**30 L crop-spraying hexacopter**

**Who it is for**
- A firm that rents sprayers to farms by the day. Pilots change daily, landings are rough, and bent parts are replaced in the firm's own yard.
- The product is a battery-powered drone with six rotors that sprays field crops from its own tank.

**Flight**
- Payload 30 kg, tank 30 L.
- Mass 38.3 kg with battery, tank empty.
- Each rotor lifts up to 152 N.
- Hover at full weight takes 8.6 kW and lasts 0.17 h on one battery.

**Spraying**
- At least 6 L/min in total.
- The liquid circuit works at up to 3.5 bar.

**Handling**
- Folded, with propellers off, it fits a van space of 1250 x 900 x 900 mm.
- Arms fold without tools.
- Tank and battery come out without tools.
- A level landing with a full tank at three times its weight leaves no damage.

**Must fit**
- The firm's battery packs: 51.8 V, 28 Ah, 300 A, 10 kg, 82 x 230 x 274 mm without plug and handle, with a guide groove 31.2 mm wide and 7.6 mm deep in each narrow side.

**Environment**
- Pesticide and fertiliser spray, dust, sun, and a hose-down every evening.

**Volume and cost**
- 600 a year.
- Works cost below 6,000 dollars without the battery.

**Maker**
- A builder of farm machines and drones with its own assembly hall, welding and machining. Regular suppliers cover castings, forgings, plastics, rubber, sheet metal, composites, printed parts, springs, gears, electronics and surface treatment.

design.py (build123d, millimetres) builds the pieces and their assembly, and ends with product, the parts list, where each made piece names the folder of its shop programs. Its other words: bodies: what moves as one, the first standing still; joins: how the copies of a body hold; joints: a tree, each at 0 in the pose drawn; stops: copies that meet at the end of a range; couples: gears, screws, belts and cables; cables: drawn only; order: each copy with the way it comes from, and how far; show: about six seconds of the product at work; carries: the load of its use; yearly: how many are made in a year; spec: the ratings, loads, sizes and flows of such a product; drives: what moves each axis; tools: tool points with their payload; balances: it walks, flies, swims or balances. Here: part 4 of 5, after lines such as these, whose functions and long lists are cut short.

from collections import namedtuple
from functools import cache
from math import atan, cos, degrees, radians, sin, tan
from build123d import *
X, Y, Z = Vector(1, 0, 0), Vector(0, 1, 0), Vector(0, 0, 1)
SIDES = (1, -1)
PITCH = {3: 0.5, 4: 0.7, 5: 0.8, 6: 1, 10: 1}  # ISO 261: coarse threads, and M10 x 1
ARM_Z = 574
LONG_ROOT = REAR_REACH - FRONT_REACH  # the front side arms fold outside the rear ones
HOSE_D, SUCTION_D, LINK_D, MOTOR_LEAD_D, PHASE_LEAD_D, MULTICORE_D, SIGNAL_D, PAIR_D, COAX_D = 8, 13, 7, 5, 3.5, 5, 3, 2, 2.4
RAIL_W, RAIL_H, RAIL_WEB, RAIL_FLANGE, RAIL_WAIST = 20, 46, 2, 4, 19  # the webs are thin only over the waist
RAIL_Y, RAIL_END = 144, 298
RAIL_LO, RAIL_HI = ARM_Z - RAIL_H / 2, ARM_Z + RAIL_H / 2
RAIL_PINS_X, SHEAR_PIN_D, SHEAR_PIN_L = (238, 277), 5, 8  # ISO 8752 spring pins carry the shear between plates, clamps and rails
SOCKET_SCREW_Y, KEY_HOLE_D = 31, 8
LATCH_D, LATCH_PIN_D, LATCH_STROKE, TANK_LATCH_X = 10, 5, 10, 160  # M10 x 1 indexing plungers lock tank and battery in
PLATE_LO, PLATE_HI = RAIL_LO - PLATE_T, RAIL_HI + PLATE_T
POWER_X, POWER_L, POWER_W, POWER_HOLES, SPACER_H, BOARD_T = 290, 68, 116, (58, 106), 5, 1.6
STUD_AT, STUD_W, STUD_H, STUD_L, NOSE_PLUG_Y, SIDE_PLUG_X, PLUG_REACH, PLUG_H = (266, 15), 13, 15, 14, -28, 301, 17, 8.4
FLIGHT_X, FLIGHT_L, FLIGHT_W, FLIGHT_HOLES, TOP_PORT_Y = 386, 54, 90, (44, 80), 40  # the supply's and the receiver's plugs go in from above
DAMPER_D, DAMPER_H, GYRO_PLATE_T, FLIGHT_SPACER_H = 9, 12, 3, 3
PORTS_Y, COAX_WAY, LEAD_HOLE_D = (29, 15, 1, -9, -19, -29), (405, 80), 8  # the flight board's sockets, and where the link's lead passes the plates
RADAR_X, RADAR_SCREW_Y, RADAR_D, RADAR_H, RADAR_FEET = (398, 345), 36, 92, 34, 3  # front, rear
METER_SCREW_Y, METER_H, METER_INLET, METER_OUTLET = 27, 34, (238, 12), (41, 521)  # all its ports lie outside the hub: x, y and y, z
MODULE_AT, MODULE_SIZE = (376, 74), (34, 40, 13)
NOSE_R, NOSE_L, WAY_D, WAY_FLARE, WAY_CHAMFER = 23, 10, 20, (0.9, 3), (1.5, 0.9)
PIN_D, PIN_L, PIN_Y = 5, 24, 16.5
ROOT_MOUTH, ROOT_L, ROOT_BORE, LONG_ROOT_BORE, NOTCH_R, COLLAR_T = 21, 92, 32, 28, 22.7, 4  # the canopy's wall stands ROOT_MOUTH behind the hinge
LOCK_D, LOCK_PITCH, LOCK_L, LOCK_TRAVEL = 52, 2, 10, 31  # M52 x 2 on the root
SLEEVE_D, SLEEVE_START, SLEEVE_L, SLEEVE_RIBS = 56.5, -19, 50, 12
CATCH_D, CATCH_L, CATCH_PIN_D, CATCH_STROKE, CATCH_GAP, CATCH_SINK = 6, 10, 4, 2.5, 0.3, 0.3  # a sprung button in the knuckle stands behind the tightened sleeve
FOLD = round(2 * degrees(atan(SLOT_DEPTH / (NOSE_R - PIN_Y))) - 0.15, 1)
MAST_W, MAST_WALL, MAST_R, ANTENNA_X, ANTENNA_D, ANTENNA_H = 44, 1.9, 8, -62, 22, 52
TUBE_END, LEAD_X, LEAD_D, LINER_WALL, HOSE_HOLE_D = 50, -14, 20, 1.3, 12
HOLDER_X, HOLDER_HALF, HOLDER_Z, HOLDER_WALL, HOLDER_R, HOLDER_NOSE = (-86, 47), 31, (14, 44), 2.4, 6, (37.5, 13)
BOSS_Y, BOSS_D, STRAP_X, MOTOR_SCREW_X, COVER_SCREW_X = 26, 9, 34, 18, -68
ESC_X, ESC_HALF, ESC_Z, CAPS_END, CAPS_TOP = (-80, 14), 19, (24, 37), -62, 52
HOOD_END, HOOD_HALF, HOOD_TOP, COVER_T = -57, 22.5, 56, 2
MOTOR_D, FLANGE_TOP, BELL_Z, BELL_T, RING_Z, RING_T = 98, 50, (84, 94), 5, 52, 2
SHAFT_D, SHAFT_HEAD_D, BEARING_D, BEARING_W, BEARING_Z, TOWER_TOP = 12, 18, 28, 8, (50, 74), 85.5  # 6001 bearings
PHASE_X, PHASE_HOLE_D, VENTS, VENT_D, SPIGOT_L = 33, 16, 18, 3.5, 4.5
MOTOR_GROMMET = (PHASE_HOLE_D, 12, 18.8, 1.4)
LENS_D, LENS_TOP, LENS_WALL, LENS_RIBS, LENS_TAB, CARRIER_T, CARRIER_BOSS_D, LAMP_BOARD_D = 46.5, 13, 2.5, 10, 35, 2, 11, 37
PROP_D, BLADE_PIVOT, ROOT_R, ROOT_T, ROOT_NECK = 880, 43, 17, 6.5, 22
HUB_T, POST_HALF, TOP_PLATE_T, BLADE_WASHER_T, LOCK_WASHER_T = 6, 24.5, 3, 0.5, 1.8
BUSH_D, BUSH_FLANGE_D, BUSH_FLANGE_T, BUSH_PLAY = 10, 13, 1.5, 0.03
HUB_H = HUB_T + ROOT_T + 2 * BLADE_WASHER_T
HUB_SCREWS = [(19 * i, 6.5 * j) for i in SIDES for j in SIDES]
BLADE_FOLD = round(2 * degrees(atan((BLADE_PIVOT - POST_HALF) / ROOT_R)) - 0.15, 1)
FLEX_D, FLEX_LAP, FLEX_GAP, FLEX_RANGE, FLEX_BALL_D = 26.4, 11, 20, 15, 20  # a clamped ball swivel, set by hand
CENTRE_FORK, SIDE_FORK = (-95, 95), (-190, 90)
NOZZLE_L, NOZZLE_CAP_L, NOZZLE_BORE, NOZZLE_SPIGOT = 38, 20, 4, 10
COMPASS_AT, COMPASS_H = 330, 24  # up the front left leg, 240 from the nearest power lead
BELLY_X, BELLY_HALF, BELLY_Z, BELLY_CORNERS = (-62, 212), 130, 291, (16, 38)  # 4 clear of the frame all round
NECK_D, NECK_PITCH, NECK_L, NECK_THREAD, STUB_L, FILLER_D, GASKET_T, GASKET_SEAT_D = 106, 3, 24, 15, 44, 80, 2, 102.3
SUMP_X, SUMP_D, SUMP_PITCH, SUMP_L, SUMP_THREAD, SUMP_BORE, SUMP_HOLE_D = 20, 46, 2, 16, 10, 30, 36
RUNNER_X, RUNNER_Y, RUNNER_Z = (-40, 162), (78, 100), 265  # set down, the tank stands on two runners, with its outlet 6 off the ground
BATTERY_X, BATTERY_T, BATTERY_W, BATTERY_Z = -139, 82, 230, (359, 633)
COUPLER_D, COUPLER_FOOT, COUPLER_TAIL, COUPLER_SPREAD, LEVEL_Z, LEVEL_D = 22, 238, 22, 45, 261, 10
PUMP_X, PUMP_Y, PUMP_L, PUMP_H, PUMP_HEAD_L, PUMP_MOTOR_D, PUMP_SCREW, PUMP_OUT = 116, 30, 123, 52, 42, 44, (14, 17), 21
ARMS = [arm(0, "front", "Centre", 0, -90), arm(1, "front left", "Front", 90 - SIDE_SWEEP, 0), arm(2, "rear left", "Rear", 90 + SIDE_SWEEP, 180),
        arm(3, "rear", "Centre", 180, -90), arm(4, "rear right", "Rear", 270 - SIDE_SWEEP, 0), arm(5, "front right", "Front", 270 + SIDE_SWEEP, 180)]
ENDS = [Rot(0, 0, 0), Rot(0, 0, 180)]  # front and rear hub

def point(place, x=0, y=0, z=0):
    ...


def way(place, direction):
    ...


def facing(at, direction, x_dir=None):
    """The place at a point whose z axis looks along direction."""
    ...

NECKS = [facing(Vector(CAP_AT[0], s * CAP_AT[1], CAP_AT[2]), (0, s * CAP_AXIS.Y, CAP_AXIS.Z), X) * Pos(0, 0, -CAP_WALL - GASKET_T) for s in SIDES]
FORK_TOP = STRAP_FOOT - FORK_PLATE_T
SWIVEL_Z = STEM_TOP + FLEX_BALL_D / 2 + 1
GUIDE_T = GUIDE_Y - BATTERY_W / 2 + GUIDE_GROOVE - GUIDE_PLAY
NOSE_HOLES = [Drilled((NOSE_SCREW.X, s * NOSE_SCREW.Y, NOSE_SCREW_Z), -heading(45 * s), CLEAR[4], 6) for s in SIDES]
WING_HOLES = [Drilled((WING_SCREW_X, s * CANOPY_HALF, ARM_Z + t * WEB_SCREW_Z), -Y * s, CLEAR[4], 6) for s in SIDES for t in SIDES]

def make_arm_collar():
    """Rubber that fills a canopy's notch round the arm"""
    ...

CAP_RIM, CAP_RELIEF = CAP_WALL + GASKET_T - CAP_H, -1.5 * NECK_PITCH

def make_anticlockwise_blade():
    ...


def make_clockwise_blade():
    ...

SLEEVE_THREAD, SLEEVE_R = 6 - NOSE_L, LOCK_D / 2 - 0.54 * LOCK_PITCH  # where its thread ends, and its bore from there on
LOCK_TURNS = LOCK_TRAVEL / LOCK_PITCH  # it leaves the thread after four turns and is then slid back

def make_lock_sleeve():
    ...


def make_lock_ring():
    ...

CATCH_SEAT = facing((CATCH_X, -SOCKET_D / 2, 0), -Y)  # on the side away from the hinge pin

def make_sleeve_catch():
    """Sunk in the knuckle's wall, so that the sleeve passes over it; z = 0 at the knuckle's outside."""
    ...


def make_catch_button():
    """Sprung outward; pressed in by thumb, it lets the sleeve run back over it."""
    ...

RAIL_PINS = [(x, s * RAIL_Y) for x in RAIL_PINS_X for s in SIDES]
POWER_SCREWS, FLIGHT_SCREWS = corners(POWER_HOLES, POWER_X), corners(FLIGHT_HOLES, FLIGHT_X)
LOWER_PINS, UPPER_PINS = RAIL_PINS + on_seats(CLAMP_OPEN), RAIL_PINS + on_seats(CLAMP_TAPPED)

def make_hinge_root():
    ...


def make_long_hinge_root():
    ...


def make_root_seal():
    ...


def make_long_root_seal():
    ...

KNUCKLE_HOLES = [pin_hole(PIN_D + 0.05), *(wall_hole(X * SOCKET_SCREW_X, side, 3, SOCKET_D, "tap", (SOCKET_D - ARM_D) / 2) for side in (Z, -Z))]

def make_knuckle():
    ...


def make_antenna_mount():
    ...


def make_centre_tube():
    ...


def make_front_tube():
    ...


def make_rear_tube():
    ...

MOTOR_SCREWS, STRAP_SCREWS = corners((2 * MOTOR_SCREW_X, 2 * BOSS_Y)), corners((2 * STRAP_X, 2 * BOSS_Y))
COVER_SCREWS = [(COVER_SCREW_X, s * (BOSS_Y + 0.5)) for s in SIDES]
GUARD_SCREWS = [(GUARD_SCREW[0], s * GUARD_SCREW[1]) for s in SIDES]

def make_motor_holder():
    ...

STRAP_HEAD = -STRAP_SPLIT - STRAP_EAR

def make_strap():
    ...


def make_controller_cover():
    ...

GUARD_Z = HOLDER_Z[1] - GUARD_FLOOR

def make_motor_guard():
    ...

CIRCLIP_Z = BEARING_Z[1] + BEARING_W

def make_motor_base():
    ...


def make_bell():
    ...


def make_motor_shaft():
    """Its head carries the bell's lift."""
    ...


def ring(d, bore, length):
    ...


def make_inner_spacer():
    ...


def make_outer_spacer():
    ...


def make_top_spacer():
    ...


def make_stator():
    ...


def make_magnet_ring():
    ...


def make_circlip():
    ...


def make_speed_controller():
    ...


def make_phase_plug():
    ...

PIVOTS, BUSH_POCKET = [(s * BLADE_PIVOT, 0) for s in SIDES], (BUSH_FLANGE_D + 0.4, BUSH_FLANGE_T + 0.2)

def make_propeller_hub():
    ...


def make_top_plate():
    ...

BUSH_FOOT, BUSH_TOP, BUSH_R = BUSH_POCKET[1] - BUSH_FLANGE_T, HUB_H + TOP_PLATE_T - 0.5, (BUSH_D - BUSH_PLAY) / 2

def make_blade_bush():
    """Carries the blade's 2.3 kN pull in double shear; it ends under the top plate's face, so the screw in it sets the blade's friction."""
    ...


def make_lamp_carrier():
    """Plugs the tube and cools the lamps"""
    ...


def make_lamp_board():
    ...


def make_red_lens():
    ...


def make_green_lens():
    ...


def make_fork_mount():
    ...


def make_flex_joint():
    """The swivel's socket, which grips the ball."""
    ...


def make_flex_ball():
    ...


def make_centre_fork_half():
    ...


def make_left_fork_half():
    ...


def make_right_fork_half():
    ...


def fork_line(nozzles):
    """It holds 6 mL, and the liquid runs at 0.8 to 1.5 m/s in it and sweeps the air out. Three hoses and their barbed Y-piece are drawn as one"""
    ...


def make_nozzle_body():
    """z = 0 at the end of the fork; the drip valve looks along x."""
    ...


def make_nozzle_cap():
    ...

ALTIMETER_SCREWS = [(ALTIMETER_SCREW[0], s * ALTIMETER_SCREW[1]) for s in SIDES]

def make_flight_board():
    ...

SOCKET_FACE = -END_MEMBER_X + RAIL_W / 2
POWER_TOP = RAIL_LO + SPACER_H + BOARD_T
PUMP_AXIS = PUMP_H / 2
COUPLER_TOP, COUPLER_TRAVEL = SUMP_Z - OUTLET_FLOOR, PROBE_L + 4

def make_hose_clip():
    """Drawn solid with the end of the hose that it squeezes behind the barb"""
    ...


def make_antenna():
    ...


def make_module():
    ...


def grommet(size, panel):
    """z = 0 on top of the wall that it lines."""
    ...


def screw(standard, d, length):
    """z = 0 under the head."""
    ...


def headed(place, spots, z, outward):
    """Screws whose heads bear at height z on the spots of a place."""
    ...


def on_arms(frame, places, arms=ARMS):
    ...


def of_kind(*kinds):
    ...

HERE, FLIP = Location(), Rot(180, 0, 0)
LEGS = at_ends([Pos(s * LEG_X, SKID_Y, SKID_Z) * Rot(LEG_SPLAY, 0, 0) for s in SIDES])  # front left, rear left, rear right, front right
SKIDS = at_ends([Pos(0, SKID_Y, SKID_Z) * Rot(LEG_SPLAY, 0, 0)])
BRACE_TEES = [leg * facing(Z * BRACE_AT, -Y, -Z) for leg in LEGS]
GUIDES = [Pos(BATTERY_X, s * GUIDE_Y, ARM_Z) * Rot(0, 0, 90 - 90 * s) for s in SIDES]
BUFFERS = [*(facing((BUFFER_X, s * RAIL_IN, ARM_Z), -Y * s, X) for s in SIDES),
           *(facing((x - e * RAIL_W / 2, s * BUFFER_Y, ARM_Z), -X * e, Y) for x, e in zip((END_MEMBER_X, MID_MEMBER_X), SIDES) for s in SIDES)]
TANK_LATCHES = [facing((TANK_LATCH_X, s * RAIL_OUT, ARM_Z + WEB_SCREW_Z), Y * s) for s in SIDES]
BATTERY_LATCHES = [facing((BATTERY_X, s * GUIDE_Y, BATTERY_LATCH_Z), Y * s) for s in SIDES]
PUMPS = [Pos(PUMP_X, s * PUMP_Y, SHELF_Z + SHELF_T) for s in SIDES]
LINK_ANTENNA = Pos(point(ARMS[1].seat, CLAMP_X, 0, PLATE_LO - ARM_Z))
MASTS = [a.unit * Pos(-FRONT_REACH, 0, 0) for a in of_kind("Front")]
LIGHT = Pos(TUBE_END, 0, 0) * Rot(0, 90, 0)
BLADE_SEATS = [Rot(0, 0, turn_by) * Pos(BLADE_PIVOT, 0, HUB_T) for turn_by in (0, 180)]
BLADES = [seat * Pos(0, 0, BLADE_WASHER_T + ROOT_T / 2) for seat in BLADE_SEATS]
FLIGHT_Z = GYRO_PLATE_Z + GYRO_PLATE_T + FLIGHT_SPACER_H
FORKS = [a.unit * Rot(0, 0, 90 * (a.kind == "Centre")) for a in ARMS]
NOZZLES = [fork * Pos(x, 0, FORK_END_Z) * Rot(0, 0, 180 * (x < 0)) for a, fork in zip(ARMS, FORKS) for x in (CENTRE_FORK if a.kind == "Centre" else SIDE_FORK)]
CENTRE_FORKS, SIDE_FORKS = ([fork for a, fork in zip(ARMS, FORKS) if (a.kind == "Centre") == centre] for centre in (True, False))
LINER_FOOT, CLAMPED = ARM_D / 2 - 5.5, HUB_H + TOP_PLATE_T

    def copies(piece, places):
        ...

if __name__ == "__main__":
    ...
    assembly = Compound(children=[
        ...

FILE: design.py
        Pos(FLIGHT_X, 0, FLIGHT_Z) * make_flight_board(),  # Flight board-1
        *copies(screw("ISO7380", 3, 12), headed(HERE, FLIGHT_SCREWS, FLIGHT_Z + BOARD_T, Z)),  # Flight board screw
        Pos(*MODULE_AT, PLATE_HI) * make_module(),  # Receiver-1
        Pos(MODULE_AT[0], -MODULE_AT[1], PLATE_HI) * make_module(),  # Power module-1
        *copies(make_antenna_mount(), MASTS),  # Antenna mount
        *copies(make_antenna(), [mast * Pos(ANTENNA_X, 0, MAST_W / 2) for mast in MASTS]),  # Antenna

        *copies(make_hinge_root(), on_arms("hinge", [HERE], of_kind("Centre", "Rear"))),  # Hinge root
        *copies(make_long_hinge_root(), on_arms("hinge", [HERE], of_kind("Front"))),  # Long hinge root
        *copies(make_root_seal(), on_arms("hinge", [facing(X * -ROOT_L, X, Y)], of_kind("Centre", "Rear"))),  # Root seal
        *copies(make_long_root_seal(), on_arms("hinge", [facing(X * (-ROOT_L - LONG_ROOT), X, Y)], of_kind("Front"))),  # Long root seal
        *copies(make_arm_collar(), on_arms("seat", [facing(X * (0.5 - ROOT_MOUTH - COLLAR_T), X, Y)])),  # Arm collar
        *copies(ring(PIN_D, 0, PIN_L), on_arms("hinge", [Pos(0, PIN_Y, -PIN_L / 2)])),  # Hinge pin
        *copies(make_knuckle(), on_arms("hinge", [HERE])),  # Knuckle
        *copies(make_lock_sleeve(), on_arms("hinge", [HERE])),  # Lock sleeve
        *copies(make_lock_ring(), on_arms("hinge", [HERE])),  # Lock ring
        *copies(make_sleeve_catch(), on_arms("hinge", [CATCH_SEAT])),  # Sleeve catch
        *copies(make_catch_button(), on_arms("hinge", [CATCH_SEAT])),  # Catch button
        *copies(screw("ISO4762", 3, 5), on_arms("hinge", [facing(h.at, -h.along) for h in KNUCKLE_HOLES[1:]])),  # Tube screw
        *copies(make_centre_tube(), on_arms("unit", [HERE], of_kind("Centre"))),  # Centre tube
        *copies(make_front_tube(), on_arms("unit", [HERE], of_kind("Front"))),  # Front tube
        *copies(make_rear_tube(), on_arms("unit", [HERE], of_kind("Rear"))),  # Rear tube
        *copies(make_motor_holder(), on_arms("unit", [HERE])),  # Motor holder
        *copies(ring(LEAD_D, LEAD_D - 2 * LINER_WALL, ESC_Z[0] - LINER_FOOT), on_arms("unit", [Pos(LEAD_X, 0, LINER_FOOT)])),  # Lead liner
        *copies(make_strap(), on_arms("unit", [Pos(s * STRAP_X, 0, 0) for s in SIDES])),  # Strap
        *copies(screw("ISO4762", 4, 20), on_arms("unit", headed(HERE, STRAP_SCREWS, STRAP_HEAD, -Z))),  # Strap screw
        *copies(make_speed_controller(), on_arms("unit", [HERE])),  # Speed controller
        *copies(make_phase_plug(), on_arms("unit", [HERE])),  # Phase plug
        *copies(make_controller_cover(), on_arms("unit", [HERE])),  # Controller cover
        *copies(screw("ISO7380", 3, 8), on_arms("unit", headed(HERE, COVER_SCREWS, HOLDER_Z[1] + COVER_T, Z))),  # Cover screw
        *copies(make_motor_guard(), on_arms("unit", [HERE])),  # Motor guard
        *copies(screw("ISO7380", 3, 8), on_arms("unit", headed(HERE, GUARD_SCREWS, GUARD_Z, -Z))),  # Guard screw
        *copies(make_motor_base(), on_arms("unit", [HERE])),  # Motor base
        *copies(screw("ISO4762", 4, 35), on_arms("unit", headed(HERE, MOTOR_SCREWS, HOLDER_Z[0], -Z))),  # Motor screw
        *copies(grommet(MOTOR_GROMMET, FLANGE_TOP - HOLDER_Z[1]), on_arms("unit", [Pos(PHASE_X, 0, FLANGE_TOP)])),  # Motor grommet
        *copies(make_stator(), on_arms("unit", [HERE])),  # Stator
        *copies(ring(BEARING_D, 17.2, BEARING_W), on_arms("unit", [Pos(0, 0, z) for z in BEARING_Z])),  # Bearing outer ring
        *copies(ring(17.1, SHAFT_D, BEARING_W), on_arms("unit", [Pos(0, 0, z) for z in BEARING_Z])),  # Bearing inner ring
        *copies(make_outer_spacer(), on_arms("unit", [Pos(0, 0, BEARING_Z[0] + BEARING_W)])),  # Outer spacer
        *copies(make_inner_spacer(), on_arms("unit", [Pos(0, 0, BEARING_Z[0] + BEARING_W)])),  # Inner spacer
        *copies(make_top_spacer(), on_arms("unit", [Pos(0, 0, CIRCLIP_Z)])),  # Top spacer
        *copies(make_circlip(), on_arms("unit", [Pos(0, 0, CIRCLIP_Z)])),  # Circlip
        *copies(make_motor_shaft(), on_arms("unit", [HERE])),  # Motor shaft
        *copies(ring(15, 5.3, 1), on_arms("unit", [Pos(0, 0, BEARING_Z[0] - 1)])),  # Shaft washer
        *copies(screw("ISO7380", 5, 10), on_arms("unit", [facing(Z * (BEARING_Z[0] - 1), -Z)])),  # Shaft screw
        *copies(make_bell(), on_arms("prop", [Rot(0, 0, 90) * Pos(0, 0, -BELL_Z[1])])),  # Bell
        *copies(make_magnet_ring(), on_arms("unit", [HERE])),  # Magnet ring
        *copies(make_propeller_hub(), on_arms("prop", [HERE])),  # Propeller hub
        *copies(make_top_plate(), on_arms("prop", [Pos(0, 0, HUB_H)])),  # Top plate
        *copies(ring(7.6, 4.4, LOCK_WASHER_T), on_arms("prop", headed(HERE, HUB_SCREWS, CLAMPED, Z))),  # Hub washer
        *copies(screw("ISO7380", 4, 25), on_arms("prop", headed(HERE, HUB_SCREWS, CLAMPED + LOCK_WASHER_T, Z))),  # Hub screw
        *copies(make_blade_bush(), on_arms("prop", headed(HERE, PIVOTS, 0, Z))),  # Blade bush
        *copies(ring(2 * ROOT_R - 2, BUSH_D + 0.2, BLADE_WASHER_T), on_arms("prop", [seat * Pos(0, 0, z) for seat in BLADE_SEATS for z in (0, BLADE_WASHER_T + ROOT_T)])),  # Blade washer
        *copies(ring(18, 6.4, 1.6), on_arms("prop", headed(HERE, PIVOTS, CLAMPED, Z))),  # Pivot washer
        *copies(screw("ISO7380", 6, 12), on_arms("prop", headed(HERE, PIVOTS, CLAMPED + 1.6, Z))),  # Pivot screw
        *copies(make_anticlockwise_blade(), on_arms("prop", BLADES, ARMS[::2])),  # Anticlockwise blade
        *copies(make_clockwise_blade(), on_arms("prop", BLADES, ARMS[1::2])),  # Clockwise blade
        *copies(make_lamp_carrier(), on_arms("unit", [LIGHT])),  # Lamp carrier
        *copies(make_lamp_board(), on_arms("unit", [LIGHT * Pos(0, 0, CARRIER_T)])),  # Lamp board
        *copies(make_green_lens(), on_arms("unit", [LIGHT], [a for a in ARMS if a.front])),  # Green lens
        *copies(make_red_lens(), on_arms("unit", [LIGHT], [a for a in ARMS if not a.front])),  # Red lens
        *copies(ring(18, 6.4, 1.6), on_arms("unit", [LIGHT * Pos(0, 0, LENS_TOP)])),  # Lens washer
        *copies(screw("ISO7380", 6, 12), on_arms("unit", [LIGHT * Pos(0, 0, LENS_TOP + 1.6)])),  # Lens screw
        *copies(make_fork_mount(), on_arms("unit", [HERE])),  # Fork mount
        *copies(make_hose_clip(), on_arms("unit", [HERE])),  # Hose clip
        *copies(make_flex_joint(), on_arms("unit", [HERE])),  # Flex joint
        *copies(make_flex_ball(), on_arms("unit", [HERE])),  # Flex ball
        *copies(screw("ISO7380", 4, 20), on_arms("unit", [facing((s * STRAP_X, 0, FORK_TOP), -Z) for s in SIDES])),  # Fork screw
        *copies(make_centre_fork_half(), [fork * Rot(0, 0, half_turn) for fork in CENTRE_FORKS for half_turn in (0, 180)]),  # Centre fork half
        *copies(make_left_fork_half(), SIDE_FORKS),  # Left fork half
        *copies(make_right_fork_half(), SIDE_FORKS),  # Right fork half
        *copies(fork_line(CENTRE_FORK), CENTRE_FORKS),  # Centre fork line
        *copies(fork_line(SIDE_FORK), SIDE_FORKS),  # Side fork line
        *copies(make_nozzle_body(), NOZZLES),  # Nozzle body
        *copies(make_nozzle_cap(), [nozzle * Pos(0, 0, -NOZZLE_L) for nozzle in NOZZLES]),  # Nozzle cap
    ])


# ---- The product

BLACK, DARK, ANODISED, STEEL, TANK_GREY = "black plastic", "#1c1c1e paint", "black anodised", "stainless steel", "#b4b4b4 plastic"
NYLON, CAST, AL, HARD_AL = "PA6-GF30", "aluminium A380", "aluminium 6061-T6", "aluminium 7075-T6"


def xyz(v):
    return [round(c, 3) + 0.0 for c in Vector(v)]


def thread(male, d, pitch, start, end):
    return {"male": male, "d": d, "pitch": pitch, "from": xyz(start), "to": xyz(end)}


def tapped(d, spots, along, depth):
    return [thread(False, d, PITCH[d], at, Vector(at) + along * depth) for at in spots]


def made(material, finish, *names, **more):
    return {name: {"folder": name.lower().replace(" ", "_"), "material": material, "finish": finish, **more} for name in names}


def unit(name, grams, finish=BLACK, material="PA6", **more):
    return {"bought": name, "grams": grams, "finish": finish, "material": material, **more}


def standard(name, *pieces, finish="blackened stainless steel", material="stainless steel 304"):
    return {piece: {"bought": name, "finish": finish, "material": material} for piece in pieces}


MOTOR_SET = "frameless brushless outrunner motor set 8820, 36 slots, 42 magnets, 100 KV, 52 V 2400 W"
PUMP_UNIT = "brushless motor with controller and diaphragm pump head, 5 L/min, 3.5 bar, 52 V 60 W"
SWIVEL_UNIT = "clamped ball swivel for 20 mm spray tube with bonding sockets and a 6 mm push-in port, 15 degrees each way, holds 1.5 N m, 10 bar"
COUPLING_UNIT = "tank base cap with seal, strainer, agitator jet and thumb-latched dry-break coupling; plug with two 10.5 mm hose tails and an M10 x 1 port"
LATCH_UNIT = "stainless indexing plunger M10 x 1 x {:g} with rest position, pin 5, stroke 10"
CATCH_UNIT = "stainless spring plunger, plain body 6 x 10, pin 4, stroke 2.5"
PIECES = {
    **made(AL, DARK, "Rail", "Front member", "Middle member", "Rear member", "Gusset"),
    **made(AL, ANODISED, "Canopy post", "Antenna mount", "Leg", "Skid", "Front brace", "Rear brace", "Motor base", "Bell", "Lamp carrier"),
    **made(AL, "aluminium", "Inner spacer", "Outer spacer", "Top spacer"),
    **made(HARD_AL, ANODISED, "Lower plate", "Rear plate", "Upper plate", "Knuckle", "Centre tube", "Front tube", "Rear tube", "Propeller hub", "Top plate"),
    **made(HARD_AL, ANODISED, "Hinge root", "Long hinge root", threads=[thread(True, LOCK_D, LOCK_PITCH, X * -NOSE_L, X * (-NOSE_L - LOCK_L))]),
    **made(CAST, DARK, "Motor holder", "Strap"),
    **made(CAST, "aluminium", "Root clamp"),
    **made("aluminium 5052-H32", ANODISED, "Pump shelf"),
    **made("stainless steel 304", STEEL, "Gyro plate"),
    **made("stainless steel 420", STEEL, "Motor shaft"),
    **made("stainless steel 303", STEEL, "Blade bush", threads=tapped(6, [Z * BUSH_TOP], -Z, BUSH_TOP - BUSH_FOOT)),
    **made(NYLON, BLACK, "Leg socket", "Skid tee", "Head tee half", "Nut tee half", "Controller cover", "Motor guard", "Fork mount", "Centre fork half", "Left fork half", "Right fork half",
           "Anticlockwise blade", "Clockwise blade"),
    **made(CAST, DARK, "Lock sleeve", threads=[thread(False, LOCK_D, LOCK_PITCH, X * SLEEVE_START, X * SLEEVE_THREAD)]),
    **made("ASA", "#ecebf3 plastic", "Front canopy", "Rear canopy", "Manifold cover"),
    **made("HDPE", TANK_GREY, "Tank"),
    **made("HDPE", TANK_GREY, "Filler neck", threads=[thread(True, NECK_D, NECK_PITCH, (0, 0, 0), Z * -NECK_THREAD)]),
    **made("HDPE", TANK_GREY, "Drain neck", threads=[thread(True, SUMP_D, SUMP_PITCH, (0, 0, 0), Z * -SUMP_THREAD)]),
    **made("PP", "#2a2a2c plastic", "Filler cap", threads=[thread(False, NECK_D, NECK_PITCH, Z * CAP_RIM, Z * CAP_RELIEF)]),
    **made("rubber EPDM", "black rubber", "Foot", "Tank pad", "Arm collar", "Rail plug", "Root seal", "Long root seal"),
    **made("HDPE", BLACK, "Rail conduit"),
    **made("foam", "black rubber", "Cap gasket"),
    **made("acetal (POM)", BLACK, "Battery guide"),
    **made("PC", "#d01828 plastic", "Red lens"),
    **made("PC", "#38a830 plastic", "Green lens"),
    **made("FR4", "green", "Power board", "Flight board", "Lamp board"),
    **standard("ISO7380 M3x12", "Flight board screw"),
    **standard("ISO7380 M3x8", "Manifold screw", "Meter screw", "Cover screw", "Guard screw"),
    **standard("ISO7380 M3x10", "Power board screw"),
    **standard("ISO4762 M3x5", "Tube screw"),
    **standard("ISO7380 M4x8", "Plate screw", "Flange screw", "Cheek screw", "Pump screw", "Radar screw"),
    **standard("ISO7380 M4x8", "Wing screw", finish=STEEL),
    **standard("ISO7380 M4x10", "Clocking screw"),
    **standard("ISO7380 M4x12", "Canopy screw"),
    **standard("ISO7380 M4x20", "Fork screw"),
    **standard("ISO7380 M4x25", "Hub screw"),
    **standard("ISO7380 M4x30", "Guide screw"),
    **standard("ISO7380 M4x35", "Clamp screw", "Brace bolt"),
    **standard("ISO7380 M4x40", "Leg bolt"),
    **standard("ISO10511 M4", "Tee nut"),
    **standard("ISO7089 M4", "Tee washer"),
    **standard("ISO7380 M5x10", "Shaft screw"),
    **standard("ISO7380 M6x12", "Lens screw", "Pivot screw"),
    **standard("ISO4762 M4x20", "Strap screw"),
    **standard("ISO4762 M4x10", "Socket screw"),
    **standard("ISO4762 M4x35", "Motor screw"),
    **standard("BEARING 6001", "Bearing outer ring", "Bearing inner ring", finish="steel", material="bearing steel 100Cr6"),
    "Left riser grommet": unit("multi-lead rubber grommet for a 16 mm hole, 3 mm panel, pierced 1 x 5 and 3 x 3", 1.4, "black rubber", "rubber EPDM", flexible=True),
    "Right riser grommet": unit("multi-lead rubber grommet for a 16 mm hole, 3 mm panel, pierced 1 x 5 and 2 x 3", 1.4, "black rubber", "rubber EPDM", flexible=True),
    "Hose grommet": unit("rubber grommet for a 12 mm hole, 12 x 8, 3 mm panel", 0.7, "black rubber", "rubber EPDM", flexible=True),
    "Skirt seal": unit("self-adhesive closed-cell EPDM foam tape 3 x 1", 0.5, "black rubber", "foam"),
    "Back seal": unit("self-adhesive closed-cell EPDM foam tape 5 x 2", 0.5, "black rubber", "foam"),
    "Tank buffer": unit("self-adhesive hollow EPDM D-profile 12 x 5, 30 long", 0.8, "black rubber", "rubber EPDM"),
    "Wing washer": unit("self-adhesive nylon washer 4.3 x 9 x 0.7", 0.1),
    "Stud boot": unit("silicone terminal boot for an M6 stud with a 16 mm2 lug", 5, "black rubber", "silicone"),
    "Link lug": unit("tinned copper tube lug 16 mm2, M6", 7, "tin", "copper"),
    "Stud nut": unit("serrated flange nut DIN 6923 M6", 3.2, STEEL, "stainless steel 304", threads=tapped(6, [(0, 0, 0)], Z, 6)),
    "Guide shim": unit("laminated shim washer 4.5 x 16 x 2, peeled to fit", 0.5, "aluminium", "aluminium 5052-H32"),
    **{f"{kind} fork line": unit(f"polyurethane hose 6 x 4, 10 bar, three lengths on a barbed Y-piece, {span[1] - span[0]} across", grams, BLACK, "TPU")
       for kind, span, grams in (("Centre", CENTRE_FORK, 8), ("Side", SIDE_FORK, 10))},
    "Leg plug": unit("rubber stopper for a 22 mm bore, 8 high", 3.5, "black rubber", "rubber EPDM"),
    "Lock ring": unit("O-ring 42 x 2", 0.5, "black rubber", "rubber NBR"),
    "Sleeve catch": unit(CATCH_UNIT, 1.4, STEEL, "stainless steel 304"),
    "Catch button": unit(CATCH_UNIT, 0.8, STEEL, "stainless steel 304"),
    "Shear pin": unit("stainless spring pin ISO 8752, 5 x 8", 0.7, "blackened stainless steel", "stainless spring steel 301"),
    "Coax grommet": unit("rubber grommet for an 8 mm hole, 8 x 2.4, 3 mm panel", 0.4, "black rubber", "rubber EPDM", flexible=True),
    "Motor grommet": unit("rubber grommet for a 16 mm hole, 16 x 12, 6 mm panel", 1.2, "black rubber", "rubber EPDM", flexible=True),
    "Lead liner": unit("rubber cable sleeve 20 x 17.4 x 9.5", 0.9, "black rubber", "rubber EPDM"),
    "Vent valve": unit("umbrella valve 12 mm, opens at 2 mbar", 0.2, "black rubber", "rubber FKM"),
    "Flex joint": unit(SWIVEL_UNIT, 7),
    "Flex ball": unit(SWIVEL_UNIT, 7),
    "Hose clip": unit("stainless ear clip for 8 mm hose", 1.5, STEEL, "stainless steel 304", set=True),
    "Cable tie": unit("black outdoor cable tie, 2.5 wide", 0.3, flexible=True),
    **dict.fromkeys(("Tee rivet", "Shelf rivet"), unit("closed-end blind rivet ISO 15973, 4 x 9.5, black, grip 3.5 to 5", 0.8, ANODISED, "aluminium 5052-H32", set=True)),
    "Leg sleeve": unit("stainless spacer tube 6 x 4.3 x 30.8", 3.3, STEEL, "stainless steel 304"),
    "Brace sleeve": unit("stainless spacer tube 6 x 4.3 x 25.8", 2.8, STEEL, "stainless steel 304"),
    "Hub washer": unit("wedge-locking washer pair M4, 7.6 x 1.8", 0.4, "blackened steel", "steel"),
    "Hinge pin": unit("hardened stainless dowel pin 5 m6 x 24, ISO 8734 C1", 3.7, STEEL, "stainless steel 420"),
    "Circlip": unit("internal circlip DIN 472, 28 x 1.2", 1.8, "blackened steel", "spring steel", flexible=True),
    "Shaft washer": unit("large washer ISO7093 M5, 15 x 1", 1.2, STEEL, "stainless steel 304"),
    **dict.fromkeys(("Lens washer", "Pivot washer"), unit("large washer ISO7093 M6, 18 x 1.6", 2.8, "blackened steel", "stainless steel 304")),
    "Blade washer": unit("ptfe washer 10.2 x 32 x 0.5", 0.7, BLACK, "PTFE"),
    "Board spacer": unit("round spacer M3 x 5, bore 3.2, outside 6, nylon", 0.1, "white plastic"),
    "Flight board spacer": unit("round spacer M3 x 3, bore 3.2, outside 6, nylon", 0.1, "white plastic"),
    "Release pin": unit("detent pin 5 x 33 with knob, stainless", 9, "blackened steel", "stainless steel 304"),
    **{f"{what} latch": unit(LATCH_UNIT.format(length), 14, "blackened stainless steel", "stainless steel 304", threads=[thread(True, LATCH_D, PITCH[LATCH_D], (0, 0, 0), Z * -length)])
       for what, length in (("Battery", GUIDE_T), ("Tank", RAIL_W))},
    **{f"{what} latch pin": unit(LATCH_UNIT.format(length), 9, BLACK, "stainless steel 304") for what, length in (("Battery", GUIDE_T), ("Tank", RAIL_W))},
    "Damper": unit("silicone gel mount 9 x 12 M3, stud and tapped hole, 0.9 N/mm along and 0.3 N/mm across", 2, "#4878c8 rubber", "silicone",
                   threads=[thread(True, 3, PITCH[3], (0, 0, 0), Z * -4), *tapped(3, [Z * DAMPER_H], -Z, 5)]),
    "Stator": unit(MOTOR_SET, 580, "copper", "copper"),
    "Magnet ring": unit(MOTOR_SET, 255, DARK, "steel"),
    "Speed controller": unit("potted field-oriented speed controller, 14S 52 V, 80 A, pulse-width throttle, CAN telemetry, 12 V lamp output", 135, DARK, AL),
    "Phase plug": unit("keyed three-pole bullet plug on the motor's leads, 80 A", 5, "#e8b818 plastic"),
    "Battery": unit("smart lithium battery 14S 51.8 V 28 Ah 300 A, with protection board, thermistor, fuse, switch and CAN", 10000, "#a8a8a8 plastic", "PC"),
    "Battery socket": unit("blind-mate battery blade socket 60 V 300 A, contacts floating 1.5 each way, with data contacts and two laminated 36 mm2 straps", 160,
                           threads=tapped(4, [(SOCKET_FACE, s * SOCKET_SCREW_Y, ARM_Z) for s in SIDES], X, 12)),
    "Pump": unit(PUMP_UNIT, 308, threads=tapped(4, [(PUMP_SCREW[0], s * PUMP_SCREW[1], 0) for s in SIDES], Z, 8)),
    "Pump rotor": unit(PUMP_UNIT, 80, "steel", "steel"),
    "Tank outlet": unit(COUPLING_UNIT, 45, material="PP", threads=[thread(False, SUMP_D, SUMP_PITCH, (0, 0, 0), Z * 11)]),
    "Outlet coupler": unit(COUPLING_UNIT, 18, material="PP", threads=tapped(LEVEL_D, [(COUPLER_D / 2 + 1, 0, LEVEL_Z)], -X, 7)),
    "Level switch": unit("optical liquid switch M10 x 1 with seal, 5 V", 8, material="PPSU", threads=[thread(True, LEVEL_D, PITCH[LEVEL_D], (0, 0, 0), Z * -7)]),
    "Flow meter": unit("two-channel flow meter 0.3 to 5 L/min, 5 V, push-in ports 8 mm", 90, threads=tapped(3, [(0, s * METER_SCREW_Y, 0) for s in SIDES], -Z, 8)),
    "Manifold": unit("push-in manifold, one inlet and three outlets for 8 mm hose", 22, material="acetal (POM)"),
    "Nozzle body": unit("nozzle body with diaphragm drip valve, screen and 6 mm push-in port", 22),
    "Nozzle cap": unit("quarter-turn nozzle cap with gasket and 110-015 flat-fan tip", 7, "#e8c810 plastic", "acetal (POM)"),
    "Obstacle radar": unit("obstacle radar 24 GHz, 5 V 2 W, CAN", 130, threads=tapped(4, [(0, s * RADAR_SCREW_Y, 0) for s in SIDES], -Z, 8)),
    "Terrain radar": unit("terrain radar 24 GHz, 5 V 1.5 W, CAN", 60, threads=tapped(4, [(x, y, 0) for x, y in ALTIMETER_SCREWS], -Z, 8)),
    "Camera": unit("pilot's camera with two lamps, on a tube clamp with a toothed swivel, 5 V 2.5 W", 85),
    "Compass": unit("potted three-axis compass with tube clamp, 5 V 0.2 W, CAN", 14),
    "Link antenna": unit("2.4 GHz puck antenna with M4 stud", 30, threads=[thread(True, 4, PITCH[4], (0, 0, 0), Z * 11)]),
    "Antenna": unit("helical GNSS antenna with M6 stud", 22, threads=[thread(True, 6, PITCH[6], (0, 0, 0), Z * -8)]),
    "Power module": unit("fused step-down module 100 V in, 5 V 6 A out, on foam tape", 35, DARK, AL),
    "Receiver": unit("RTK GNSS receiver with 2.4 GHz control and video link, 5 V 2 W, on foam tape", 40, DARK, AL),
    "Motor plug": unit("XT60PW board plug with its socket, 60 A", 12, "#e8b818 plastic"),
    "Power stud": unit("M6 solder-in power terminal 13 x 13, 25 pins, 200 A", 25, "brass", "brass C360", threads=[thread(True, 6, PITCH[6], Z * STUD_H, Z * (STUD_H + STUD_L))]),
}


def numbered(piece, first, last=None):
    return [f"{piece}-{n}" for n in range(first, (last or first) + 1)]


def share(piece, k, each=1):
    """The k-th lot of a piece's copies."""
    return numbered(piece, k * each + 1, (k + 1) * each)


def put(names, direction=None, travel=40, **more):
    return {"put": names, **({"from": xyz(direction), "travel": travel} if direction is not None else {}), **more}


def group(name, *steps):
    return {"group": name, "steps": list(steps)}


# All screws in tapped metal are set with thread locker. Hinge pins, sleeve catches and blade bushes are set in retaining compound,
# so no 7075 lug stands under the tension of a press fit. The boards are lacquered, and lie in drained hubs that foam, collars, root seals and grommets close.
bodies, joins, joints, couples, stops, drives, order = {"frame": []}, [], [], [], [], [], []
TOP_RPM, PUMP_RPM, ROTOR_RATED, ROTOR_PEAK, PEAK_LIFT = 3450, 3000, 4.8, 6.3, 152


def stowed(a):
    """Before an arm folds, its sleeve is run back, its hub is turned square to it and its blades are laid along it.
    A centre arm folds down, and its fork is swung in on the swivel, where it stays, to pass the floor."""
    # With both side arms of one side folded, the rear hub is turned 6 and the front hub 8 degrees further, so that the inner blades pass
    hub = way(a.prop, X)
    square = round(degrees(atan(hub.dot(way(a.unit, X)) / hub.dot(way(a.unit, Y)))), 1)
    return {f"{a.name} lock.turn": 360 * LOCK_TURNS, f"{a.name} rotor": square * a.spin, f"{a.name} blade 1": 90, f"{a.name} blade 2": -90,
            **({f"{a.name} fork": 10} if a.kind == "Centre" else {})}


def build_arm(k, a):
    """Lists an arm's bodies, joins, joints and drive, and gives the steps that build it."""
    def own(piece, each=1):
        return share(piece, k, each)

    def among(piece, arms, each=1):
        return share(piece, arms.index(a), each)

    root, seal = (among(f"Long {piece}", of_kind("Front")) if a.kind == "Front" else among(piece.capitalize(), of_kind("Centre", "Rear")) for piece in ("hinge root", "root seal"))
    tube, knuckle, sleeve, base, bell, shaft, hub = among(f"{a.kind} tube", of_kind(a.kind)), *map(own, ("Knuckle", "Lock sleeve", "Motor base", "Bell", "Motor shaft", "Propeller hub"))
    lens = among("Green lens" if a.front else "Red lens", [b for b in ARMS if b.front == a.front])
    sides = of_kind("Front", "Rear")
    halves = among("Centre fork half", of_kind("Centre"), 2) if a.kind == "Centre" else among("Left fork half", sides) + among("Right fork half", sides)
    line = among("Centre fork line", of_kind("Centre")) if a.kind == "Centre" else among("Side fork line", sides)
    blades = share("Anticlockwise blade" if a.spin > 0 else "Clockwise blade", k // 2, 2)
    outer, inner, washers, nozzles, caps = own("Bearing outer ring", 2), own("Bearing inner ring", 2), own("Blade washer", 4), own("Nozzle body", 2), own("Nozzle cap", 2)
    out, across, pin_way = way(a.unit, X), way(FORKS[k], Y), way(a.hinge, Z)

    arm_body, rotor, catch = f"{a.name} arm", f"{a.name} rotor", f"{a.name} catch"
    bodies[arm_body] = [*tube, *lens, *outer, *(c for piece, each in (
        ("Knuckle", 1), ("Lock ring", 1), ("Sleeve catch", 1), ("Tube screw", 2), ("Motor holder", 1), ("Strap", 2), ("Strap screw", 4), ("Speed controller", 1), ("Phase plug", 1), ("Controller cover", 1), ("Cover screw", 2), ("Motor guard", 1),
        ("Guard screw", 2), ("Motor base", 1), ("Motor screw", 4), ("Motor grommet", 1), ("Stator", 1), ("Outer spacer", 1), ("Circlip", 1), ("Lamp carrier", 1), ("Lamp board", 1), ("Lens washer", 1),
        ("Lens screw", 1), ("Fork mount", 1), ("Fork screw", 2), ("Hose clip", 1), ("Flex joint", 1), ("Lead liner", 1)) for c in own(piece, each))]
    bodies[f"{a.name} sleeve"], bodies[f"{a.name} fork"] = sleeve, [*own("Flex ball"), *halves, *line, *nozzles, *caps]
    bodies[rotor] = [*inner, *washers, *(c for piece, each in (
        ("Bell", 1), ("Magnet ring", 1), ("Motor shaft", 1), ("Inner spacer", 1), ("Top spacer", 1), ("Shaft washer", 1), ("Shaft screw", 1), ("Propeller hub", 1), ("Top plate", 1),
        ("Hub screw", 4), ("Hub washer", 4), ("Pivot washer", 2), ("Blade bush", 2), ("Pivot screw", 2)) for c in own(piece, each))]
    joins.extend([*one, *other, how] for one, other, how in (
        (own("Hinge pin"), root, "glue"), (own("Lock ring"), knuckle, "press"), (own("Sleeve catch"), knuckle, "glue"), (own("Phase plug"), own("Speed controller"), "press"),
        (own("Arm collar"), root, "press"), (seal, root, "press"), (tube, knuckle, "glue"), (own("Lamp carrier"), tube, "glue"),
        (own("Speed controller"), own("Motor holder"), "glue"), (own("Lead liner"), own("Motor holder"), "press"), (own("Motor grommet"), base, "snap"),
        (own("Stator"), base, "glue"), (outer[:1], base, "press"), (outer[1:], base, "press"), (own("Circlip"), base, "snap"), (own("Magnet ring"), bell, "glue"), (shaft, bell, "press"),
        *(([bush], hub, "glue") for bush in own("Blade bush", 2)), (own("Hose clip"), own("Fork mount"), "clamp"),
        (halves[:1], halves[1:], "glue"), (own("Flex joint"), own("Fork mount"), "glue"), *((own("Flex ball"), [half], "glue") for half in halves),
        *(([nozzle], [half], "glue") for nozzle in nozzles for half in halves), *((line, [port], "press") for port in nozzles + own("Flex ball")),
        *(([cap], [nozzle], "press") for cap, nozzle in zip(caps, nozzles))))  # a nozzle's cap sits on a quarter-turn bayonet

    joints.append({"name": f"{a.name} fold", "type": "hinge", "on": "frame", "moves": arm_body, "at": xyz(point(a.hinge, 0, PIN_Y)), "axis": xyz(pin_way), "range": [0, FOLD],
                   "after": {catch: CATCH_STROKE, **stowed(a)}, "holds_by": [*knuckle, *root]})  # the sleeve presses their faces together
    joints.append({"name": f"{a.name} lock", "type": "turn-slide", "on": arm_body, "moves": f"{a.name} sleeve", "at": xyz(point(a.hinge)), "axis": xyz(out),
                   "range": {"slide": [0, LOCK_TRAVEL], "turn": [0, 360 * LOCK_TURNS]}, "after": {catch: CATCH_STROKE}, "holds_by": [*own("Lock ring"), *sleeve]})
    bodies[catch] = own("Catch button")
    joints.append({"name": catch, "type": "slide", "on": arm_body, "moves": catch, "at": xyz(point(a.hinge * CATCH_SEAT)), "axis": xyz(way(a.hinge, Y)),
                   "range": [0, CATCH_STROKE], "holds_by": own("Sleeve catch") + own("Catch button")})
    couples.append({"follows": f"{a.name} lock.slide", "drive": f"{a.name} lock.turn", "ratio": LOCK_PITCH / 360, "between": [*sleeve, *root]})  # it rides on the arm and screws onto the root
    joints.append({"name": f"{a.name} fork", "type": "hinge", "on": arm_body, "moves": f"{a.name} fork", "at": xyz(point(a.unit, z=SWIVEL_Z)), "axis": xyz(way(a.unit, Y)),
                   "range": [-FLEX_RANGE, FLEX_RANGE], "holds_by": own("Flex joint") + own("Flex ball")})  # it swings to every side
    joints.append({"name": rotor, "type": "hinge", "on": arm_body, "moves": rotor, "at": xyz(point(a.prop)), "axis": xyz(Z * a.spin)})
    stops.extend({"joint": f"{a.name} fold", "at": end, "between": [*knuckle, *root]} for end in (0, FOLD))
    stops.extend({"joint": f"{a.name} lock.slide", "at": end, "between": [*sleeve, other]} for end, other in ((0, *knuckle), (LOCK_TRAVEL, own("Tube screw", 2)[0])))
    drives.append({"joint": rotor, "by": own("Stator") + own("Magnet ring"), "rated": ROTOR_RATED, "peak": ROTOR_PEAK, "speed": 6 * TOP_RPM})
    for n, (copy, seat) in enumerate(zip(blades, BLADES)):
        name = f"{a.name} blade {n + 1}"
        bodies[name] = [copy]
        joints.append({"name": name, "type": "hinge", "on": rotor, "moves": name, "at": xyz(point(a.prop * seat)), "axis": [0, 0, 1], "range": [-BLADE_FOLD, BLADE_FOLD],
                       "holds_by": [washers[2 * n + 1], copy]})
        stops.extend({"joint": name, "at": s * BLADE_FOLD, "between": [copy, *hub]} for s in SIDES)

    mast = [put(among("Antenna mount", of_kind("Front")), -out, 180), put(among("Antenna", of_kind("Front")), Z)] if a.kind == "Front" else []
    steps = [
        group(f"{a.name} bell", put(bell), put(own("Magnet ring"), -Z), put(shaft, Z, 60), put(own("Top spacer"), -Z, 50)),
        group(f"{a.name} motor", put(base), put(own("Motor grommet"), Z, 15), put([outer[0], inner[0]], Z, 50), put(own("Outer spacer") + own("Inner spacer"), Z), put([outer[1], inner[1]], Z), put(own("Circlip"), Z),
              put(own("Stator"), Z), put([f"@{a.name} bell"], Z, 60), put(own("Shaft washer"), -Z), put(own("Shaft screw"), -Z)),
        group(f"{a.name} power unit", put(own("Motor holder")), put(own("Lead liner"), Z, 30), put(own("Speed controller"), Z),
              put(own("Phase plug"), path=[xyz(out * 8), [0, 0, 30]]), put(own("Motor guard"), Z), put([f"@{a.name} motor"], Z, 50), put(own("Motor screw", 4), -Z, 50),
              put(own("Guard screw", 2), -Z), put(own("Controller cover"), Z, 60), put(own("Cover screw", 2), Z)),
        group(f"{a.name} fork", put(line), put(nozzles, -Z), put(halves[:1], across), put(halves[1:], -across), put(own("Flex joint") + own("Flex ball"), Z), put(own("Fork mount"), Z, 50),
              put(own("Hose clip"), Z, 20), put(caps, -Z)),
        group(arm_body, put(root), put(seal, -out, 15), *mast, put(own("Arm collar"), -out, 90), put(knuckle, out), put(own("Hinge pin"), pin_way),
              put(own("Lock ring"), in_place="opened"), put(own("Sleeve catch"), way(a.hinge, -Y)), put(sleeve, out, 130),
              put(own("Catch button"), way(a.hinge, -Y)), put(tube, out, 70),  # the sleeve slides on over the pressed button, which is shown going in after it
              put(own("Tube screw", 2)[:1], pin_way), put(own("Tube screw", 2)[1:], -pin_way), put([f"@{a.name} power unit"], Z), put(own("Strap", 2), -Z), put(own("Strap screw", 4), -Z),
              put(own("Lamp carrier"), out), put(own("Lamp board"), out), put(lens, out), put(own("Lens washer"), out), put(own("Lens screw"), out),
              put([f"@{a.name} fork"], -Z), put(own("Fork screw", 2), -Z)),
        put(own("Root clamp", 2)[:1], Z, 60), put([f"@{arm_body}"], Z, 60), put(own("Root clamp", 2)[1:], Z), put(own("Clamp screw", 4)[:2], -Z, 50)]
    propeller = [group(f"{a.name} propeller", put(hub), put(own("Blade bush", 2), -Z), put(washers[::2], Z), put(blades, Z), put(washers[1::2], Z), put(own("Top plate"), Z),
                       put(own("Pivot washer", 2), Z), put(own("Pivot screw", 2), Z)),
                 put([f"@{a.name} propeller"], Z), put(own("Hub washer", 4), Z), put(own("Hub screw", 4), Z)]
    return steps, propeller


LOWER_GROMMETS = ["Left riser grommet-1", "Right riser grommet-1", "Hose grommet-1", "Hose grommet-2", "Coax grommet-1"]
FLOORS, END_RAILS = ["Lower plate-1", "Rear plate-1"], [["Rail-1", "Rail-2"], ["Rail-2", "Rail-1"]]
HUB_ARMS = [[(ARMS.index(a) + 3 * e) % 6 for a in ARMS if a.front] for e in (0, 1)]
SHEAR_PINS = [[share("Shear pin", 2 * e + upper, len(LOWER_PINS)) for upper in (0, 1)] for e in (0, 1)]
MEMBERS = ["Front member-1", "Middle member-1", "Rear member-1"]
joins += [[member, rail, "weld"] for member in MEMBERS for rail in numbered("Rail", 1, 2)]  # TIG
joins += [[f"Gusset-{n}", beam_copy, "weld"] for n in (1, 2) for beam_copy in (f"Rail-{n}", "Front member-1")]
for e, floor in enumerate(FLOORS):
    joins += [[*share(piece, e), under, "glue"] for piece, under in (("Skirt seal", floor), ("Manifold cover", floor), ("Back seal", f"Upper plate-{e + 1}"))]
    joins += [[washer, rail, "glue"] for washer, rail in zip(share("Wing washer", e, 2), END_RAILS[e])]
    for upper, sheet in enumerate((floor, f"Upper plate-{e + 1}")):
        pinned = END_RAILS[e] * len(RAIL_PINS_X) + [share("Root clamp", k, 2)[upper] for k in HUB_ARMS[e] for _ in SIDES]
        joins += [[pin, other, "press"] for pin, behind in zip(SHEAR_PINS[e][upper], pinned) for other in (sheet, behind)]
joins += [[f"Stud boot-{n}", f"Power stud-{n}", "press"] for n in range(1, 5)] + [["Compass-1", "Leg-1", "clamp"], ["Cable tie-3", "Leg-1", "tie"]]
joins += [[f"Tank pad-{n}", f"Rail-{n}", "glue"] for n in (1, 2)]
joins += [[f"Tank buffer-{n + 1}", beam_copy, "glue"] for n, beam_copy in enumerate(["Rail-1", "Rail-2", *2 * MEMBERS[:1], *2 * MEMBERS[1:2]])]
joins += [[neck, "Tank-1", "weld"] for neck in ("Filler neck-1", "Filler neck-2", "Drain neck-1")]  # spun
joins += [["Camera-1", "Leg-4", "clamp"], ["Power module-1", "Upper plate-1", "glue"], ["Receiver-1", "Upper plate-1", "glue"]]
joins += [[grommet_copy, "Lower plate-1", "snap"] for grommet_copy in LOWER_GROMMETS] + [["Coax grommet-2", "Upper plate-1", "snap"]]
joins += [[f"Rail plug-{n + 1}", f"Rail-{1 + (n in (1, 2))}", "press"] for n in range(4)] + [[tie, "Leg-4", "tie"] for tie in numbered("Cable tie", 1, 2)]
joins += [[f"Tee rivet-{2 * n + k + 1}", tube, "stake"] for n in range(4) for k, tube in enumerate((f"Skid-{n // 2 + 1}", f"Leg-{n + 1}"))]
joins += [[copy, "Front brace-1", "stake"] for copy in numbered("Shelf rivet", 1, 4)]
joins += [[f"Leg plug-{n}", f"Leg-{n}", "press"] for n in range(1, 5)]
joins += [[f"Foot-{n}", f"Skid-{(n + 1) // 2}", "press"] for n in range(1, 5)] + [[f"Release pin-{n}", f"Leg socket-{n}", "snap"] for n in range(1, 5)]
joins += [[copy, f"Power board-{e + 1}", "solder"] for e in (0, 1) for copy in share("Motor plug", e, 3) + share("Power stud", e, 2)]

order += [put(["Rail-1"]), put(MEMBERS, -Y), put(["Rail-2"], -Y), put(numbered("Gusset", 1, 2), -Z), put(numbered("Tank pad", 1, 2), Z),
          *(put(share("Tank buffer", n), way(buffer, Z), 15) for n, buffer in enumerate(BUFFERS)),
          put(numbered("Rail conduit", 1, 2), X, 2 * RAIL_END + 10), *(put(share("Rail plug", e, 2), X * s, 15) for e, s in enumerate(SIDES))]
for n, guide in enumerate(GUIDES):
    order += [put(share("Guide screw", n, 2), way(guide, Y)), put(share("Guide shim", n, 2), -way(guide, Y)), put(share("Battery guide", n), -way(guide, Y))]
order += [put(["Battery socket-1"], X, 60), put(numbered("Socket screw", 1, 2), -X), put(numbered("Leg socket", 1, 4), -Z, 60), put(numbered("Flange screw", 1, 8), -Z, 15)]
order += [put(share("Cheek screw", e, 4), Y * s) for e, s in enumerate(SIDES)]

for e, end in enumerate(ENDS):
    order += [group(f"hub {e + 1}", put([FLOORS[e]]), put(SHEAR_PINS[e][0][len(RAIL_PINS):], Z), put(share("Skirt seal", e), in_place="wound"),
                    put(share("Canopy post", e, 2), Z), put(share("Plate screw", e, 12)[6:8], -Z),
                    *([] if e else [put(LOWER_GROMMETS, Z, 15), put(["Flow meter-1"], -Z), put(numbered("Meter screw", 1, 2), Z)]), put(share("Manifold", e), Z),
                    put(share("Manifold screw", e, 2), Z), put(share("Manifold cover", e), Z, 60), put(share("Board spacer", e, 4), Z), put(share("Power board", e), Z), put(share("Motor plug", e, 3) + share("Power stud", e, 2), Z),
                    put(share("Power board screw", e, 4), Z)),
              put([f"@hub {e + 1}"], -Z, 60), put(share("Plate screw", e, 12)[:6], -Z), put(SHEAR_PINS[e][0][:len(RAIL_PINS)], -Z),
              *(put(share(piece, e, 2), Z) for piece in ("Link lug", "Stud nut", "Stud boot"))]
order += [group("pump set", put(["Pump shelf-1"]), put(["Terrain radar-1"], -Z), put(numbered("Pump screw", 1, 2), Z), *(put([f"Pump-{n}", f"Pump rotor-{n}"], Z) for n in (1, 2)),
                put(numbered("Pump screw", 3, 6), -Z)),
          group("front cross", put(["Front brace-1"]), put(["@pump set"], Z), put(["Shelf rivet-1", "Shelf rivet-3"], Z), put(["Shelf rivet-2", "Shelf rivet-4"], X))]
TEE_SIDES = [way(tee, Y) for tee in BRACE_TEES]
for n, leg in enumerate(LEGS):
    order += [group(f"leg {n + 1}", put(share("Leg", n)), put(share("Leg plug", n), way(leg, Z), 30)), put([f"@leg {n + 1}"], -way(leg, Z), 75),
              put(share("Release pin", n), X * (1 if n in (0, 3) else -1), 50)]
order += [put(["Compass-1"], -way(LEGS[0], Z), COMPASS_AT + 30)]
TEE_HALVES = [share("Nut tee half", n) + share("Head tee half", n) if side.X > 0 else share("Head tee half", n) + share("Nut tee half", n) for n, side in enumerate(TEE_SIDES)]
order += [put([rear for rear, _ in TEE_HALVES], -X), put(["@front cross"], X, 100), put(["Rear brace-1"], X), put([front for _, front in TEE_HALVES], X)]
for n, side in enumerate(TEE_SIDES):
    (leg_head, leg_nut), (brace_head, brace_nut) = share("Tee washer", n, 2), share("Tee washer", n + len(LEGS), 2)
    order += [put(share("Leg sleeve", n) + share("Brace sleeve", n), side), put([leg_head, brace_head], side), put(share("Leg bolt", n) + share("Brace bolt", n), side, 50),
              put([leg_nut, brace_nut], -side), put(share("Tee nut", n) + share("Tee nut", n + len(LEGS)), -side)]
order += [put(["Camera-1"], -way(LEGS[3], Z), 180), put(numbered("Cable tie", 1, 3), in_place="tied")]
for n, skid in enumerate(SKIDS):
    along, tees, feet = way(skid, X), share("Skid tee", n, 2), share("Foot", n, 2)
    order += [group(f"skid {n + 1}", put(share("Skid", n)), put(tees[:1], along, 170), put(tees[1:], -along, 170), put(feet[:1], along, 60), put(feet[1:], -along, 60)),
              put([f"@skid {n + 1}"], -way(skid, Z)), put(share("Tee rivet", n, 4), way(skid, Y))]
ARM_STEPS = [build_arm(k, a) for k, a in enumerate(ARMS)]
order += [step for steps, _ in ARM_STEPS for step in steps]
order += [put(numbered("Obstacle radar", 1, 2), -Z), put(numbered("Radar screw", 1, 4), Z), put(numbered("Upper plate", 1, 2), Z),
          put([*(c for e in (0, 1) for c in share("Plate screw", e, 12)[8:]), *(c for k in range(6) for c in share("Clamp screw", k, 4)[2:]), *numbered("Clocking screw", 1, 6)], Z, 50),
          put([pin for _, upper in SHEAR_PINS for pin in upper[:len(RAIL_PINS)]], Z), put([pin for _, upper in SHEAR_PINS for pin in upper[len(RAIL_PINS):]], Z), put(numbered("Back seal", 1, 2), Z),
          put(["Link antenna-1"], -Z), put(["Coax grommet-2", *numbered("Damper", 1, 4), "Power module-1", "Receiver-1"], Z),
          put(["Gyro plate-1"], Z), put(numbered("Flight board spacer", 1, 4), Z), put(["Flight board-1"], Z), put(numbered("Flight board screw", 1, 4), Z),
          put(["Wing washer-1", "Wing washer-4"], Y), put(["Wing washer-2", "Wing washer-3"], -Y), put(["Front canopy-1", "Rear canopy-1"], Z, 130)]
order += [put(share(name, 2 * e + n, len(holes) // 2), way(end, -holes[-n].along)) for e, end in enumerate(ENDS)
          for name, holes in (("Canopy screw", NOSE_HOLES), ("Wing screw", WING_HOLES)) for n in (0, 1)]
COUPLING = ["Tank outlet-1", "Outlet coupler-1"]
order += [group("tank", put(["Tank-1"]), *(put(share("Filler neck", n), way(neck, Z)) for n, neck in enumerate(NECKS)), put(["Drain neck-1"], -Z),
                put(COUPLING, -Z, 60), put(["Level switch-1"], X)), put(["@tank"], Z, 450), put(["Battery-1"], Z, 320)]
bodies["tank"], bodies["battery"] = ["Tank-1", "Filler neck-1", "Filler neck-2", "Drain neck-1", "Tank outlet-1"], ["Battery-1"]
bodies["coupler"] = ["Outlet coupler-1", "Level switch-1"]
joints.append({"name": "coupler", "type": "slide", "on": "frame", "moves": "coupler", "at": [SUMP_X, 0, COUPLER_TOP], "axis": [0, 0, -1], "range": [0, COUPLER_TRAVEL],
               "comes_out": True, "holds_by": COUPLING})  # it stays with the aircraft when the tank is lifted
for what, latches, lift, seat, unplugged in (("Tank", TANK_LATCHES, PLATE_HI - RUNNER_Z + 10, "Tank pad-1", {"coupler": COUPLER_TRAVEL}),
                                             ("Battery", BATTERY_LATCHES, RAIL_HI - BATTERY_Z[0] + 10, "Battery guide-1", {})):
    body = what.lower()
    names = [f"{side} {body} latch" for side in ("left", "right")]
    for n, (name, latch) in enumerate(zip(names, latches)):
        bodies[name], pair = share(f"{what} latch pin", n), share(f"{what} latch", n) + share(f"{what} latch pin", n)
        joints.append({"name": name, "type": "slide", "on": "frame", "moves": name, "at": xyz(point(latch)), "axis": xyz(way(latch, Z)), "range": [0, LATCH_STROKE], "holds_by": pair})
        order.append(put(pair, way(latch, Z), 50))
    joints.append({"name": body, "type": "slide", "on": "frame", "moves": body, "at": [{"Tank": SUMP_X, "Battery": BATTERY_X}[what], 0, ARM_Z], "axis": [0, 0, 1], "range": [0, lift],
                   "comes_out": True, "after": {**dict.fromkeys(names, LATCH_STROKE), **unplugged}, "holds_by": "hand"})  # it is lifted out, and lowered onto its seat
    stops.append({"joint": body, "at": 0, "between": [f"{what}-1", seat]})
for n, (neck, side) in enumerate(zip(NECKS, ("left", "right"))):
    bodies[f"{side} cap"], bodies[f"{side} pump"] = share("Filler cap", n) + share("Cap gasket", n) + share("Vent valve", n), share("Pump rotor", n)
    joins += [[*share(piece, n), *share("Filler cap", n), how] for piece, how in (("Cap gasket", "press"), ("Vent valve", "snap"))]
    joints.append({"name": f"{side} cap", "type": "screw", "on": "tank", "moves": f"{side} cap", "at": xyz(point(neck)), "axis": xyz(way(neck, Z)), "pitch": NECK_PITCH, "range": [0, 2160], "comes_out": True})
    joints.append({"name": f"{side} pump", "type": "hinge", "on": "frame", "moves": f"{side} pump", "at": xyz(point(PUMPS[n], z=PUMP_AXIS)), "axis": [1, 0, 0]})
    drives.append({"joint": f"{side} pump", "by": share("Pump", n) + share("Pump rotor", n), "rated": 0.19, "peak": 0.3, "speed": 6 * PUMP_RPM})
    order += [group(f"{side} cap", put(share("Filler cap", n)), put(share("Cap gasket", n) + share("Vent valve", n), -way(neck, Z))), put([f"@{side} cap"], way(neck, Z))]
order += [step for _, propeller in ARM_STEPS for step in propeller]

# ---- Harness and hoses

BEND = 3.1  # a cable's bend radius in diameters
RED, BLACK_LEAD, GREY, HOSE = "#b02020 rubber", "black rubber", "#505052 rubber", "black rubber hose"
BESIDE_HOSE, ABOVE_HOSE = 6.6, 7
IN_HINGE = (-4.2, 4.3)  # the signal lead; the power leads lie along the pin from the hose, so that all three bend alike
# Waves in the tube pay out 38 mm. Folded, hose and power leads bend at R25 and take up 23, the signal lead 31.
# From the root to the last wave the bundle runs in a braided sleeve that isn't drawn
SLACK = [(-120 - 42 * k, swing * (-1) ** k) for k, swing in enumerate((0, 16, 22, 23, 23, 22, 16, 0))][::-1]
HOSE_BEND, HOSE_Z = BEND * HOSE_D, RAIL_HI - 6
PLUG_AXIS, BUS_TOP, AUX_TOP, PORT_Z = POWER_TOP + PLUG_H / 2, POWER_TOP + 4, POWER_TOP + 8.5, FLIGHT_Z + BOARD_T + 2
OVER_HOSES, MODULE_Z, MODULE_BACK = ARM_Z + 7.5, PLATE_HI + 7, MODULE_AT[0] - MODULE_SIZE[0] / 2
LINK_FOOT, COAX_FOOT = point(LINK_ANTENNA, z=-9), Vector(*COAX_WAY, PLATE_LO - 9)
GULLY_X, GULLY_TOP, UNDER_HUB, OVER_STUDS, RAIL_MOUTH = BELLY_X[1] - 6, 440, 492, RAIL_HI - 3, RAIL_END + 22
